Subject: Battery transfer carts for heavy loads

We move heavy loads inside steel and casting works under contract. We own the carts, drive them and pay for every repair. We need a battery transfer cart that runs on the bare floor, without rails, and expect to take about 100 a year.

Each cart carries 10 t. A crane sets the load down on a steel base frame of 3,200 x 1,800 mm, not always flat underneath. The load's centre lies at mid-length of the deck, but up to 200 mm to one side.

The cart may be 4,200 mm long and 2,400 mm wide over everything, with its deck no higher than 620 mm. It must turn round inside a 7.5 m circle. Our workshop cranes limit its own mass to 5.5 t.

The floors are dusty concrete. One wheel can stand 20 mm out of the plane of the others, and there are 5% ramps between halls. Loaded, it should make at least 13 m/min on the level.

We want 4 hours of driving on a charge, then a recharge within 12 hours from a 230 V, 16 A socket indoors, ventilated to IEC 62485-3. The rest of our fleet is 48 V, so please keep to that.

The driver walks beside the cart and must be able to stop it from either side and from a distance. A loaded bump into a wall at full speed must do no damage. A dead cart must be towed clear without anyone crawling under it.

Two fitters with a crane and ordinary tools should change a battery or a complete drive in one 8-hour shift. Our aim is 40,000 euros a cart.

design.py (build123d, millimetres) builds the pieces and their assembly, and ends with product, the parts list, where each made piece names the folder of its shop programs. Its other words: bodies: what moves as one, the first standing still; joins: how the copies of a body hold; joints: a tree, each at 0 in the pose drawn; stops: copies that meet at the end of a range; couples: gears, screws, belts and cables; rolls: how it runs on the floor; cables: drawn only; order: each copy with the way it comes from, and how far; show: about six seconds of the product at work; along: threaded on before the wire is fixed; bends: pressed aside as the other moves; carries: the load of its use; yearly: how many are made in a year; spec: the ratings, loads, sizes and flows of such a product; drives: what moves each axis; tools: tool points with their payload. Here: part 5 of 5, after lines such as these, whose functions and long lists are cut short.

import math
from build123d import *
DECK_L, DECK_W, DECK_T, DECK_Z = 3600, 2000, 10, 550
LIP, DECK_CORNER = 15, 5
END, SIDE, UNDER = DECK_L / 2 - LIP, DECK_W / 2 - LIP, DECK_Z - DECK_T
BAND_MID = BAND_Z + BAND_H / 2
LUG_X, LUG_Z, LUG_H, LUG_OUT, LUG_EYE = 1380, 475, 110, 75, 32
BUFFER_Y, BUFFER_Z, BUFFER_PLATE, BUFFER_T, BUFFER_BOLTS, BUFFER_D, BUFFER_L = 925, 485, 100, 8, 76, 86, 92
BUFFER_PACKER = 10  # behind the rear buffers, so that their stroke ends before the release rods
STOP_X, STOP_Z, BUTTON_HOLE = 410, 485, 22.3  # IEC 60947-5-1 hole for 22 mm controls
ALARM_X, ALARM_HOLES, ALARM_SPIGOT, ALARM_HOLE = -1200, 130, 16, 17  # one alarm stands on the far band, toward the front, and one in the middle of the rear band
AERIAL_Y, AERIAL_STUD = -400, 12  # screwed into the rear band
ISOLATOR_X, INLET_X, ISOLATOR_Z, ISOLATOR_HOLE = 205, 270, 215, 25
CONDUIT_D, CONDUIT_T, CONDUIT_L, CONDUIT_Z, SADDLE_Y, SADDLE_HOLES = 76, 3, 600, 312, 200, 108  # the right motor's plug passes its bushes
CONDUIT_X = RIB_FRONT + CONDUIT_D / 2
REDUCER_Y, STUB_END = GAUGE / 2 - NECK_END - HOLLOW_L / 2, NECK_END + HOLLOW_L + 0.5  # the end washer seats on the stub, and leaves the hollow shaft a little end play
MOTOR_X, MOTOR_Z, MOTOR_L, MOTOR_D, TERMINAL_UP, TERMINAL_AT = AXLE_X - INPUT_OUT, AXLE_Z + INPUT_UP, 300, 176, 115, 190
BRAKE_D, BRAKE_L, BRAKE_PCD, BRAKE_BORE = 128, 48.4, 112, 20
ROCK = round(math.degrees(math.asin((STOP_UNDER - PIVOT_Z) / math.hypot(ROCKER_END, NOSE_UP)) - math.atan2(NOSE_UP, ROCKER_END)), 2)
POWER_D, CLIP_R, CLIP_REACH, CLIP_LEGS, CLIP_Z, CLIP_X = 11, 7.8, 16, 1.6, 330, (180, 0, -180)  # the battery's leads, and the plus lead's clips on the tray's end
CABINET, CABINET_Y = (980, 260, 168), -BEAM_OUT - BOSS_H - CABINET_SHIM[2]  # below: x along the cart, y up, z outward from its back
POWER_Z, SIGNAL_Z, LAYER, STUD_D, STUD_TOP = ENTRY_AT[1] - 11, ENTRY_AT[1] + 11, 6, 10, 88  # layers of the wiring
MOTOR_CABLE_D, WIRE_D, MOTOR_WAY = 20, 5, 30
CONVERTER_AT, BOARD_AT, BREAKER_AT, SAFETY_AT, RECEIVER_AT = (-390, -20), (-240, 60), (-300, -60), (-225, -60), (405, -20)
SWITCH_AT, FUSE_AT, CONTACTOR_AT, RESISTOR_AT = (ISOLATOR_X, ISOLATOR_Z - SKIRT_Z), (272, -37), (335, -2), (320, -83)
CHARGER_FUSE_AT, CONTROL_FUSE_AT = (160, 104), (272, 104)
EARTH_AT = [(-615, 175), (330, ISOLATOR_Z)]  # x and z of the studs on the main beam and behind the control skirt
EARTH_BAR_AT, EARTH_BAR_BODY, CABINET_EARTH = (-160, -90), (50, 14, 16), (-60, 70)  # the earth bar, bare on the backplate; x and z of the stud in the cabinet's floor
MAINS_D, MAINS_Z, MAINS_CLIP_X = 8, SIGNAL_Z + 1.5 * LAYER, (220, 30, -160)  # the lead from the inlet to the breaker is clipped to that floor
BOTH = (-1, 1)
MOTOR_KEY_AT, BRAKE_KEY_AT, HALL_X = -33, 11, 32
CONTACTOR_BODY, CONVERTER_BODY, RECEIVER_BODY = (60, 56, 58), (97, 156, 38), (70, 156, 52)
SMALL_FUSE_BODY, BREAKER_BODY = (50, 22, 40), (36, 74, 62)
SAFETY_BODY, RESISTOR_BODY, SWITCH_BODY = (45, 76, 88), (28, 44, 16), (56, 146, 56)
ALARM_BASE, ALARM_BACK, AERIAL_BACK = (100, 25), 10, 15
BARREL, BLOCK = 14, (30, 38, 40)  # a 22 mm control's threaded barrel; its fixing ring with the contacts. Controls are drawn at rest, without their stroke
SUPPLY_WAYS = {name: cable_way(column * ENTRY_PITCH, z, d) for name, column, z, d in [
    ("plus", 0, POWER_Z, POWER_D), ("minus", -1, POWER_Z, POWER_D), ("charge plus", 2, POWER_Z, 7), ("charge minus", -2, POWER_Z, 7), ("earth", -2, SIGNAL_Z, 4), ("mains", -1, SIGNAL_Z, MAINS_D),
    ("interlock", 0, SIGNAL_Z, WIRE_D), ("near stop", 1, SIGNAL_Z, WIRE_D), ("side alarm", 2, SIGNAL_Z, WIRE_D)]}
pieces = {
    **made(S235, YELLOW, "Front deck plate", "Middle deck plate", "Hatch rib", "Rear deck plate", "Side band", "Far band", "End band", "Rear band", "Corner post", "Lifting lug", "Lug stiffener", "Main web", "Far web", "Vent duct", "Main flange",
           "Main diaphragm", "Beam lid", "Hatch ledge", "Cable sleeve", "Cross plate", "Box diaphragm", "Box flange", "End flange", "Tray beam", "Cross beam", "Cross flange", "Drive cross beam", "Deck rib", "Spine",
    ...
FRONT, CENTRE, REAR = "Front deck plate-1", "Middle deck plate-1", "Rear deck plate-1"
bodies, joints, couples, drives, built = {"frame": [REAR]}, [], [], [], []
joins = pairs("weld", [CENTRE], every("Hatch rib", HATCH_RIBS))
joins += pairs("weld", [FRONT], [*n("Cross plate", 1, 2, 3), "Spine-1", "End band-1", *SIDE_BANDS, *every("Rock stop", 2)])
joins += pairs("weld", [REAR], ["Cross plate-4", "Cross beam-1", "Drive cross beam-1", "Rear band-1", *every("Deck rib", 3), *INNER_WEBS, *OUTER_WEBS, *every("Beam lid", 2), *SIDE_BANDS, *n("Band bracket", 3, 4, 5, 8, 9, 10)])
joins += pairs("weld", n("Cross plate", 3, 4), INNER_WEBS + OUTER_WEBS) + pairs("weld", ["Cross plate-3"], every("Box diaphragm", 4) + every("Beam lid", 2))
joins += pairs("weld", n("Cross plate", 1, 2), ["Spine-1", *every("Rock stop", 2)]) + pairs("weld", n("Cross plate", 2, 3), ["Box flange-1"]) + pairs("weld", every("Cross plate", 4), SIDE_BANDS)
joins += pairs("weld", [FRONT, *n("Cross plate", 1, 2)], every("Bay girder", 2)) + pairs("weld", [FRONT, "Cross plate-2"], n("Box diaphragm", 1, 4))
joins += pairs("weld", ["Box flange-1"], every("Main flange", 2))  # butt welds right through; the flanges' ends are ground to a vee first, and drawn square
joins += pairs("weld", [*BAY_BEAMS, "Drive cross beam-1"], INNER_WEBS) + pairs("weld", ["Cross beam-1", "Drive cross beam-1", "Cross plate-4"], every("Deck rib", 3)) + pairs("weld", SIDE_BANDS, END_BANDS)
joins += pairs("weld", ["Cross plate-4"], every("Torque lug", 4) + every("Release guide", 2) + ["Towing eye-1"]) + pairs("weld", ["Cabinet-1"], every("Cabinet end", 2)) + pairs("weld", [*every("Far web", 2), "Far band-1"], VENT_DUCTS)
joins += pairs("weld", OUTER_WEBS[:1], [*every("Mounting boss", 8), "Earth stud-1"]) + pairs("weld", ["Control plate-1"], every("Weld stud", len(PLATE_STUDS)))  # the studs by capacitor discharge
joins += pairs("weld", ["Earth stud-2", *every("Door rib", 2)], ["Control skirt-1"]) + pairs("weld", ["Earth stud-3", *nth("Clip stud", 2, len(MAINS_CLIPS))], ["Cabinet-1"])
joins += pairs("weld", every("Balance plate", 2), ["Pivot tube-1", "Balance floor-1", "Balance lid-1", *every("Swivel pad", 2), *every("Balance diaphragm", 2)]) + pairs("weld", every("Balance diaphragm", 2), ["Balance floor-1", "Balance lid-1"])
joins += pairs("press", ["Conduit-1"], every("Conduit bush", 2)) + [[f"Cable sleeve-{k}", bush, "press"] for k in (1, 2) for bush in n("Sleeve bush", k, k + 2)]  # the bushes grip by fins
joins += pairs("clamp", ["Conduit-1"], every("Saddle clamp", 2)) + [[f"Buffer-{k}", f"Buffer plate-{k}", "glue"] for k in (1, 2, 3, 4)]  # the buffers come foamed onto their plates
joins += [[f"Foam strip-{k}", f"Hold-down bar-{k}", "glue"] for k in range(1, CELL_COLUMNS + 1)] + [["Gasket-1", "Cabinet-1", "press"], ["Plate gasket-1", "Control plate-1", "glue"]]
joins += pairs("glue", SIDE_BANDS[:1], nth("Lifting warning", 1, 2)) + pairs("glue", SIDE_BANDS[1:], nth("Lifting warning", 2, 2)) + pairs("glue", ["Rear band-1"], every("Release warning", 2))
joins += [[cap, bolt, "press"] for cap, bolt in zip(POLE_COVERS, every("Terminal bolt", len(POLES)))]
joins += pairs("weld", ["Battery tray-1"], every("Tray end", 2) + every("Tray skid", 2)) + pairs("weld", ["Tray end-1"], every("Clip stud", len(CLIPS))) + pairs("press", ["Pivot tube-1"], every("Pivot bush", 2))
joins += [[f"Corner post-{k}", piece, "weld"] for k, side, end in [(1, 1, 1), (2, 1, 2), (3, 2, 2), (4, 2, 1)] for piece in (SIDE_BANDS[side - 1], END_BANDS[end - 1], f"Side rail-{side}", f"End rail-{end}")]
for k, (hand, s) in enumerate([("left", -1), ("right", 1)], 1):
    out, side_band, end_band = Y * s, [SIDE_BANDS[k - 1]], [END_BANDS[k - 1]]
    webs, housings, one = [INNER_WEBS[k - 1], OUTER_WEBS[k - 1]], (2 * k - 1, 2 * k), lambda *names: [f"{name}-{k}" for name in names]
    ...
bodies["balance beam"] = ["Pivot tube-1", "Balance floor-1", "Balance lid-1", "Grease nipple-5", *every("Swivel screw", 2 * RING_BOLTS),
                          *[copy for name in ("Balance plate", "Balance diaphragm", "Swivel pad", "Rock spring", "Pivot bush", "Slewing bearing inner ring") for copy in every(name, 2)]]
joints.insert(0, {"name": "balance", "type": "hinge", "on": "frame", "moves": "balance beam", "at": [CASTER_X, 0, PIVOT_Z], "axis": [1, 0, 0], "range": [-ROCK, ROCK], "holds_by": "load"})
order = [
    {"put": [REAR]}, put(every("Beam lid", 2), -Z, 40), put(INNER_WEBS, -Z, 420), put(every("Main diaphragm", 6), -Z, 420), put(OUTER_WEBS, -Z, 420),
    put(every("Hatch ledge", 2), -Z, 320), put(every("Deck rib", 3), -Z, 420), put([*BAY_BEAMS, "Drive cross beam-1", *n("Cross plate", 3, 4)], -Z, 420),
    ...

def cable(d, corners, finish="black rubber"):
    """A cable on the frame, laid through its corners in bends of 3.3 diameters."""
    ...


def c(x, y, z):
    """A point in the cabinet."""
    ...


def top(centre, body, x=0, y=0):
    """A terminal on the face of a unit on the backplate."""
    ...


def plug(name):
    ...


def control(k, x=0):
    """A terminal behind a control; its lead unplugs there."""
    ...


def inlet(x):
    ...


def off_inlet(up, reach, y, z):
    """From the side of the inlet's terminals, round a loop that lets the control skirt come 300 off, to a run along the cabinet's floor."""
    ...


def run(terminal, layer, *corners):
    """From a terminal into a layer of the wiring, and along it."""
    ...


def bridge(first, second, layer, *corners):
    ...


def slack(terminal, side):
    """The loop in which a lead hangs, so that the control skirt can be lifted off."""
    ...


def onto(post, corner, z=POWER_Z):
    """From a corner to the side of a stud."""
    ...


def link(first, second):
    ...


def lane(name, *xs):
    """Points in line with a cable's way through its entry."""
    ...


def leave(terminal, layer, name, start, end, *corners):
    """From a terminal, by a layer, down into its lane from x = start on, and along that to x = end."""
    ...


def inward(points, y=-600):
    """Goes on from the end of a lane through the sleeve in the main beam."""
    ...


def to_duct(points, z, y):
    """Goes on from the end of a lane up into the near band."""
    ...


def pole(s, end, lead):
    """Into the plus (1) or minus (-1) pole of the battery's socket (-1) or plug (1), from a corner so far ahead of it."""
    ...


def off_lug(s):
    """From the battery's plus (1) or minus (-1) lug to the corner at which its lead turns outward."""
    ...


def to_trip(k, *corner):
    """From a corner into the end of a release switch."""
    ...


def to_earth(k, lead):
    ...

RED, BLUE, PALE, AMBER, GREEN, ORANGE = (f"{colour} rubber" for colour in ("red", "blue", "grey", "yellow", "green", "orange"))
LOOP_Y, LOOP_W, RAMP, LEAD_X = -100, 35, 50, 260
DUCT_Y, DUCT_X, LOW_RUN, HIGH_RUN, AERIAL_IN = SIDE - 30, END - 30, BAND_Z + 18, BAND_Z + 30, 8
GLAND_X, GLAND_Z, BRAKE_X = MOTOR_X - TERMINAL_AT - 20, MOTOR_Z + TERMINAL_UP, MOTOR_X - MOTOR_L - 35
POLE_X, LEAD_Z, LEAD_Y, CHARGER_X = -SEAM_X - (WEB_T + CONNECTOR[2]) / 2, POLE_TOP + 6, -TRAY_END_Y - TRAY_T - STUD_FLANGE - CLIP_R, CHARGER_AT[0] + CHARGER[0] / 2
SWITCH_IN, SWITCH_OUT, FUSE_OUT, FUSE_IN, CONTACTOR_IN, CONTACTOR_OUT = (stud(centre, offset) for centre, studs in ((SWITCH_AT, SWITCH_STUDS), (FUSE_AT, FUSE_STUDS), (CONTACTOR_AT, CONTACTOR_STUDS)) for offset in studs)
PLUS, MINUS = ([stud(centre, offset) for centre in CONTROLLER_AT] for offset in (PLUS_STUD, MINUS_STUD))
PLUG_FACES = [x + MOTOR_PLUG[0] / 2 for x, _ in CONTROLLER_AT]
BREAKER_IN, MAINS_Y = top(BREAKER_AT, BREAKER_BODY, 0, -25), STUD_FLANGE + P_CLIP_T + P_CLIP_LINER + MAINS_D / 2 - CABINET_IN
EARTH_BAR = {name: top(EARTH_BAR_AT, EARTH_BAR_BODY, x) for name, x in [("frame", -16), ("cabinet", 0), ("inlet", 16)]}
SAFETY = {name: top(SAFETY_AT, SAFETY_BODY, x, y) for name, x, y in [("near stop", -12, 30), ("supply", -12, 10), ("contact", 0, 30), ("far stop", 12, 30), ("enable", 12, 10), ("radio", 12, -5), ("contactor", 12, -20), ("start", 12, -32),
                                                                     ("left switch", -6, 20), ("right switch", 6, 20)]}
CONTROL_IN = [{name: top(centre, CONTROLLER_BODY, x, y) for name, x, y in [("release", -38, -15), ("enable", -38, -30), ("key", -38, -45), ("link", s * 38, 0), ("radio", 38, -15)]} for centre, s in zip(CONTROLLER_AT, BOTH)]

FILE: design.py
# Supply rails:
#   48 V, 24 cells with a 250 A fuse link among them: battery + > plug > isolator > 160 A fuse > contactor > both controllers > plug > battery -, in 35 mm2;
#     55 A a motor rated, 110 A peak for seconds. The resistor across the contactor charges the controllers' capacitors. Neither pole is tied to the frame.
#   24 V, 6 A, from the converter (fed behind the main fuse, through the 10 A fuse and the key switch, which also wakes the controllers): relay board, safety relay, receiver, contactor coil, brakes, alarms.
#   230 V, 11 A, only while charging: inlet > 16 A breaker > charger, in three cores with earth.
#     The inlet's earth goes to the control skirt's stud and to the earth bar on the backplate, and from the bar to the cabinet's stud and the frame's, in 4 mm2; the studs' seats are masked.
#     The charger gives 40 A, through the 63 A fuse, to the battery's side of the isolator and to the minus stud.
# Each motor: its controller, 3 x 16 mm2. Each Hall encoder: its controller's input, 5 cores. Each brake (1.25 A): a relay on the board, which its controller releases.
# Stop circuit: both stop buttons, both brakes' release switches and the receiver have one contact in each of the safety relay's two channels; the stop key and the charger's interlock break its supply.
#   Its three outputs drop the contactor, the controllers' enable inputs and the feed of both brakes. It closes again only at the start key, and if the contactor's mirror contact shows it open.
#   So the cart can't be started while a hand release is drawn. The alarms run while a brake's coil is fed.
# A signal lead holds all the cores of its circuit. The lugs on the units' studs, the plugs on the board's leads and the cable ties along the frame are left out
cables = [
    cable(POWER_D, [*off_lug(1), (LEAD_X, LEAD_Y, LEAD_Z), (LEAD_X, LEAD_Y, CLIP_Z), (-LEAD_X, LEAD_Y, CLIP_Z), (-330, -490, CLIP_Z), (-440, -490, CLIP_Z), (-440, -490, LEAD_Z),
                    (POLE_X, -490, LEAD_Z), (POLE_X, pole(1, 1, 45)[0][1], LEAD_Z), *pole(1, 1, 45)], RED),
    cable(POWER_D, [*off_lug(-1), (-LEAD_X, -515, LEAD_Z), (-590, -515, LEAD_Z), (-590, pole(-1, 1, 65)[0][1], LEAD_Z), *pole(-1, 1, 65)]),
    cable(POWER_D, [*inward([onto(SWITCH_IN, (0, SWITCH_IN[1]))[1], *lane("plus", -590)], -620), *pole(1, -1, 25)], RED),
    cable(POWER_D, [*inward([*onto(MINUS[1], (-145, MINUS[1][1]))[::-1], *lane("minus", -145, -590)], -620), *pole(-1, -1, 25)]),
    cable(POWER_D, link(SWITCH_OUT, FUSE_IN), RED),
    cable(POWER_D, link(FUSE_OUT, CONTACTOR_IN), RED),
    cable(POWER_D, [*onto(CONTACTOR_OUT, (CONTACTOR_OUT[0], -108))[::-1], *onto(PLUS[0], (130, -108))], RED),
    cable(POWER_D, link(*PLUS), RED),
    cable(POWER_D, link(*MINUS)),
    *[cable(4, [c(*end), *onto(post, end)], RED) for end, post in [(top(RESISTOR_AT, RESISTOR_BODY, -8, 15), CONTACTOR_IN), (top(RESISTOR_AT, RESISTOR_BODY, 8, 15), CONTACTOR_OUT)]],
    cable(MOTOR_CABLE_D, [*inward(lane("left motor", PLUG_FACES[0], 625)), (650, -REDUCER_Y, GLAND_Z), (GLAND_X, -REDUCER_Y, GLAND_Z)], ORANGE),
    cable(MOTOR_CABLE_D, [*inward(lane("right motor", PLUG_FACES[1], 595), -500), *[(CONDUIT_X, y, CONDUIT_Z - 5) for y in (-380, REDUCER_Y)], (GLAND_X, REDUCER_Y, GLAND_Z)], ORANGE),
    cable(WIRE_D, [*inward(lane("left Hall", PLUG_FACES[0], 655)), *[(x, -REDUCER_Y - HALL_X, GLAND_Z) for x in (690, GLAND_X)]], PALE),
    cable(WIRE_D, [*inward(lane("right Hall", PLUG_FACES[1], 620)), (620, -520, 330), *[(CONDUIT_X - 5, y, CONDUIT_Z + 12) for y in (-380, REDUCER_Y - HALL_X)], (GLAND_X, REDUCER_Y - HALL_X, GLAND_Z)], PALE),
    cable(WIRE_D, [*inward(leave(plug("left brake"), 2, "left brake", -150, BRAKE_X)), *[(BRAKE_X, -REDUCER_Y - y, MOTOR_Z) for y in (120, BRAKE_D / 2)]]),
    cable(WIRE_D, [*inward(leave(plug("right brake"), 0, "right brake", -150, 628)), (628, -520, 330), *[(CONDUIT_X + 5, y, CONDUIT_Z + 12) for y in (-380, REDUCER_Y - 40)],
                   *[(BRAKE_X, REDUCER_Y - 40, z) for z in (CONDUIT_Z + 12, MOTOR_Z + 50)]]),
    cable(WIRE_D, [*inward(leave(SAFETY["left switch"], 6, "left switch", 400, 644, (-160, 70))), (644, -520, 345), *to_trip(0, 664, -440, 345)], AMBER),
    cable(WIRE_D, [*inward(leave(SAFETY["right switch"], 6, "right switch", 400, 636, (-150, 60))), (636, -520, 330), *[(CONDUIT_X + 15, y, CONDUIT_Z + 12) for y in (-380, 340)],
                   *to_trip(1, CONDUIT_X + 15, 340, 165)], AMBER),
    *[cable(WIRE_D, bridge(plug(f"{hand} release"), CONTROL_IN[k]["release"], layer), BLUE) for k, (hand, layer) in enumerate([("left", 0), ("right", 1)])],
    *[cable(WIRE_D, bridge(top(RECEIVER_AT, RECEIVER_BODY, -20, y), CONTROL_IN[k]["radio"], layer), PALE) for k, (y, layer) in enumerate([(-25, 5), (20, 4)])],
    cable(WIRE_D, [*to_duct(leave(SAFETY["near stop"], 3, "near stop", -400, -560), HIGH_RUN, DUCT_Y), *[(-STOP_X, -DUCT_Y, z) for z in (HIGH_RUN, STOP_Z - BLOCK[1] / 2)]], AMBER),
    cable(WIRE_D, [*to_duct(leave(SAFETY["far stop"], 4, "far stop", -90, 582), LOW_RUN, DUCT_Y), (DUCT_X, -DUCT_Y, LOW_RUN), (DUCT_X, DUCT_Y, LOW_RUN), *[(STOP_X, DUCT_Y, z) for z in (LOW_RUN, STOP_Z - BLOCK[1] / 2)]], AMBER),
    cable(WIRE_D, [*to_duct(leave(plug("side alarm"), 4, "side alarm", -400, -540), LOW_RUN, DUCT_Y), (-DUCT_X, -DUCT_Y, LOW_RUN), (-DUCT_X, DUCT_Y, LOW_RUN),
                   (ALARM_X, DUCT_Y, LOW_RUN), (ALARM_X, DUCT_Y, BAND_MID), (ALARM_X, SIDE - ALARM_BACK, BAND_MID)]),

    cable(WIRE_D, [*to_duct(leave(plug("rear alarm"), 4, "rear alarm", -140, 570), HIGH_RUN, DUCT_Y), (DUCT_X, -DUCT_Y, HIGH_RUN), (DUCT_X, 0, HIGH_RUN), (DUCT_X, 0, BAND_MID), (END - ALARM_BACK, 0, BAND_MID)]),
    cable(WIRE_D, [*to_duct(leave(top(RECEIVER_AT, RECEIVER_BODY, 0, 22), 1, "aerial", 425, 594), HIGH_RUN, DUCT_Y - AERIAL_IN), (DUCT_X - AERIAL_IN, AERIAL_IN - DUCT_Y, HIGH_RUN),
                   (DUCT_X - AERIAL_IN, AERIAL_Y, HIGH_RUN), (DUCT_X - AERIAL_IN, AERIAL_Y, BAND_MID), (END - AERIAL_BACK, AERIAL_Y, BAND_MID)]),
    cable(WIRE_D, bridge(plug("stop key"), control(1), 1, *slack(control(1), -1)), BLUE),
    cable(WIRE_D, bridge(SAFETY["start"], control(2), 3, (-180, -110), *slack(control(2), -1)), BLUE),
    cable(WIRE_D, bridge(top(RECEIVER_AT, RECEIVER_BODY, -20, -65), control(3), 3, *slack(control(3), 1)), BLUE),
    cable(WIRE_D, bridge(CONTACTOR_IN, top(CONTROL_FUSE_AT, SMALL_FUSE_BODY, 15), 2), RED),
    cable(WIRE_D, bridge(top(CONTROL_FUSE_AT, SMALL_FUSE_BODY, -15), control(0, 6), 2, *slack(control(0, 6), 1)), RED),
    cable(WIRE_D, bridge(top(CONVERTER_AT, CONVERTER_BODY, 25, -65), control(0, -6), 2, *slack(control(0, -6), -1)), RED),
    cable(WIRE_D, bridge(top(CONVERTER_AT, CONVERTER_BODY, 25, 5), CONTROL_IN[1]["key"], 5), RED),
    cable(WIRE_D, bridge(top(CONVERTER_AT, CONVERTER_BODY, 25, -25), MINUS[1], 5)),
    cable(WIRE_D, bridge(top(CONVERTER_AT, CONVERTER_BODY, -25, -20), plug("supply"), 2), RED),
    cable(WIRE_D, bridge(plug("receiver supply"), top(RECEIVER_AT, RECEIVER_BODY, 20, 0), 3, (-240, 38), (330, 38)), RED),
    cable(WIRE_D, bridge(plug("safety supply"), SAFETY["supply"], 4), RED),
    cable(WIRE_D, bridge(plug("safety contact"), SAFETY["contact"], 4), AMBER),
    cable(WIRE_D, bridge(SAFETY["radio"], top(RECEIVER_AT, RECEIVER_BODY, 20, -45), 5), AMBER),
    cable(WIRE_D, bridge(SAFETY["contactor"], top(CONTACTOR_AT, CONTACTOR_BODY, 0, -22), 4, (300, -90)), AMBER),
    cable(WIRE_D, bridge(SAFETY["enable"], CONTROL_IN[1]["enable"], 3), AMBER),
    cable(WIRE_D, bridge(CONTROL_IN[1]["link"], CONTROL_IN[0]["link"], 0), AMBER),
    cable(WIRE_D, leave(plug("charger interlock"), 4, "interlock", -400, CHARGER_X), AMBER),
    cable(MAINS_D, [*off_inlet(0, 150, MAINS_Y, MAINS_Z), *run(BREAKER_IN, 1.5, (-250, MAINS_Y))[::-1]], PALE),
    cable(MAINS_D, leave(top(BREAKER_AT, BREAKER_BODY, 0, 25), 0, "mains", -400, CHARGER_X), PALE),
    cable(4, [*off_inlet(10, 165, MAINS_Y, SIGNAL_Z - LAYER / 2), *run(EARTH_BAR["inlet"], -0.5, (-100, MAINS_Y))[::-1]], GREEN),
    cable(4, [c(*EARTH_BAR["cabinet"]), c(*EARTH_BAR_AT, CABINET_EARTH[1]), *to_earth(2, 55)], GREEN),
    cable(4, [*run(EARTH_BAR["frame"], 0, (-200, -110), (-420, -110), (-420, SUPPLY_WAYS["earth"][0])), *lane("earth", -460, -545), Vector(-545, CABINET_Y - SIGNAL_Z, EARTH_AT[0][1]), *to_earth(0, 70)], GREEN),
    cable(4, [*run(inlet(10), 3.5, (INLET_X + 10, -80)), *to_earth(1, 70)], GREEN),
    cable(7, [c(*top(CHARGER_FUSE_AT, SMALL_FUSE_BODY, 15)), *onto(SWITCH_IN, top(CHARGER_FUSE_AT, SMALL_FUSE_BODY, 15), POWER_Z - 4)], RED),
    cable(7, [c(*top(CHARGER_FUSE_AT, SMALL_FUSE_BODY, -15)), *[c(x, y, POWER_Z) for x, y in (top(CHARGER_FUSE_AT, SMALL_FUSE_BODY, -15)[:2], (90, 112), (-350, 112))], *lane("charge plus", -400, CHARGER_X)], RED),
    cable(7, [*onto(MINUS[1], (MINUS[1][0], -72))[::-1], *[c(x, y, POWER_Z) for x, y in ((-175, -72), (-175, -2), (-350, -2))], *lane("charge minus", -400, CHARGER_X)]),
]

DECK = [FRONT, CENTRE, REAR]
PAYLOAD = 10000
product = {
    "name": "Battery transfer cart, 10 t, trackless (mobile floor robot)",
    "yearly": 100,
    "pieces": pieces,
    "bodies": bodies,
    "joins": joins,
    "joints": joints,
    "stops": [{"joint": "balance", "at": s * ROCK, "between": [f"Balance plate-{k}", f"Rock stop-{k}"]} for k, s in enumerate(BOTH, 1)],
    "bends": [[f"Rock spring-{k}", f"Rock stop-{k}"] for k in (1, 2)],
    "couples": couples,
    "drives": drives,
    "rolls": {"along": [-1, 0, 0], "wheels": [["left wheel", "Tyre-1"], ["right wheel", "Tyre-2"], *[[f"caster wheel {j}", f"Caster tyre-{j}"] for j in (1, 2, 3, 4)]]},
    "tools": [{"on": CENTRE, "at": [0, 0, DECK_Z], "payload_kg": PAYLOAD}],
    "carries": [{"on": DECK, "newtons": 9.81 * PAYLOAD}],
    "cables": cables,
    "order": order,
    "show": [{"move": {"roll": 750}, "seconds": 3}, {"move": {"roll": 550, "left swivel": 180, "right swivel": -180}, "seconds": 1}, {"move": {"roll": 0}, "seconds": 2.5}],
    "spec": {"size": [DECK_L + 2 * (BUFFER_L - LIP) + BUFFER_PACKER, 2 * (SIDE + LUG_OUT), DECK_Z], "grams": 4750000, "volts": 48, "run_hours": 4},
}
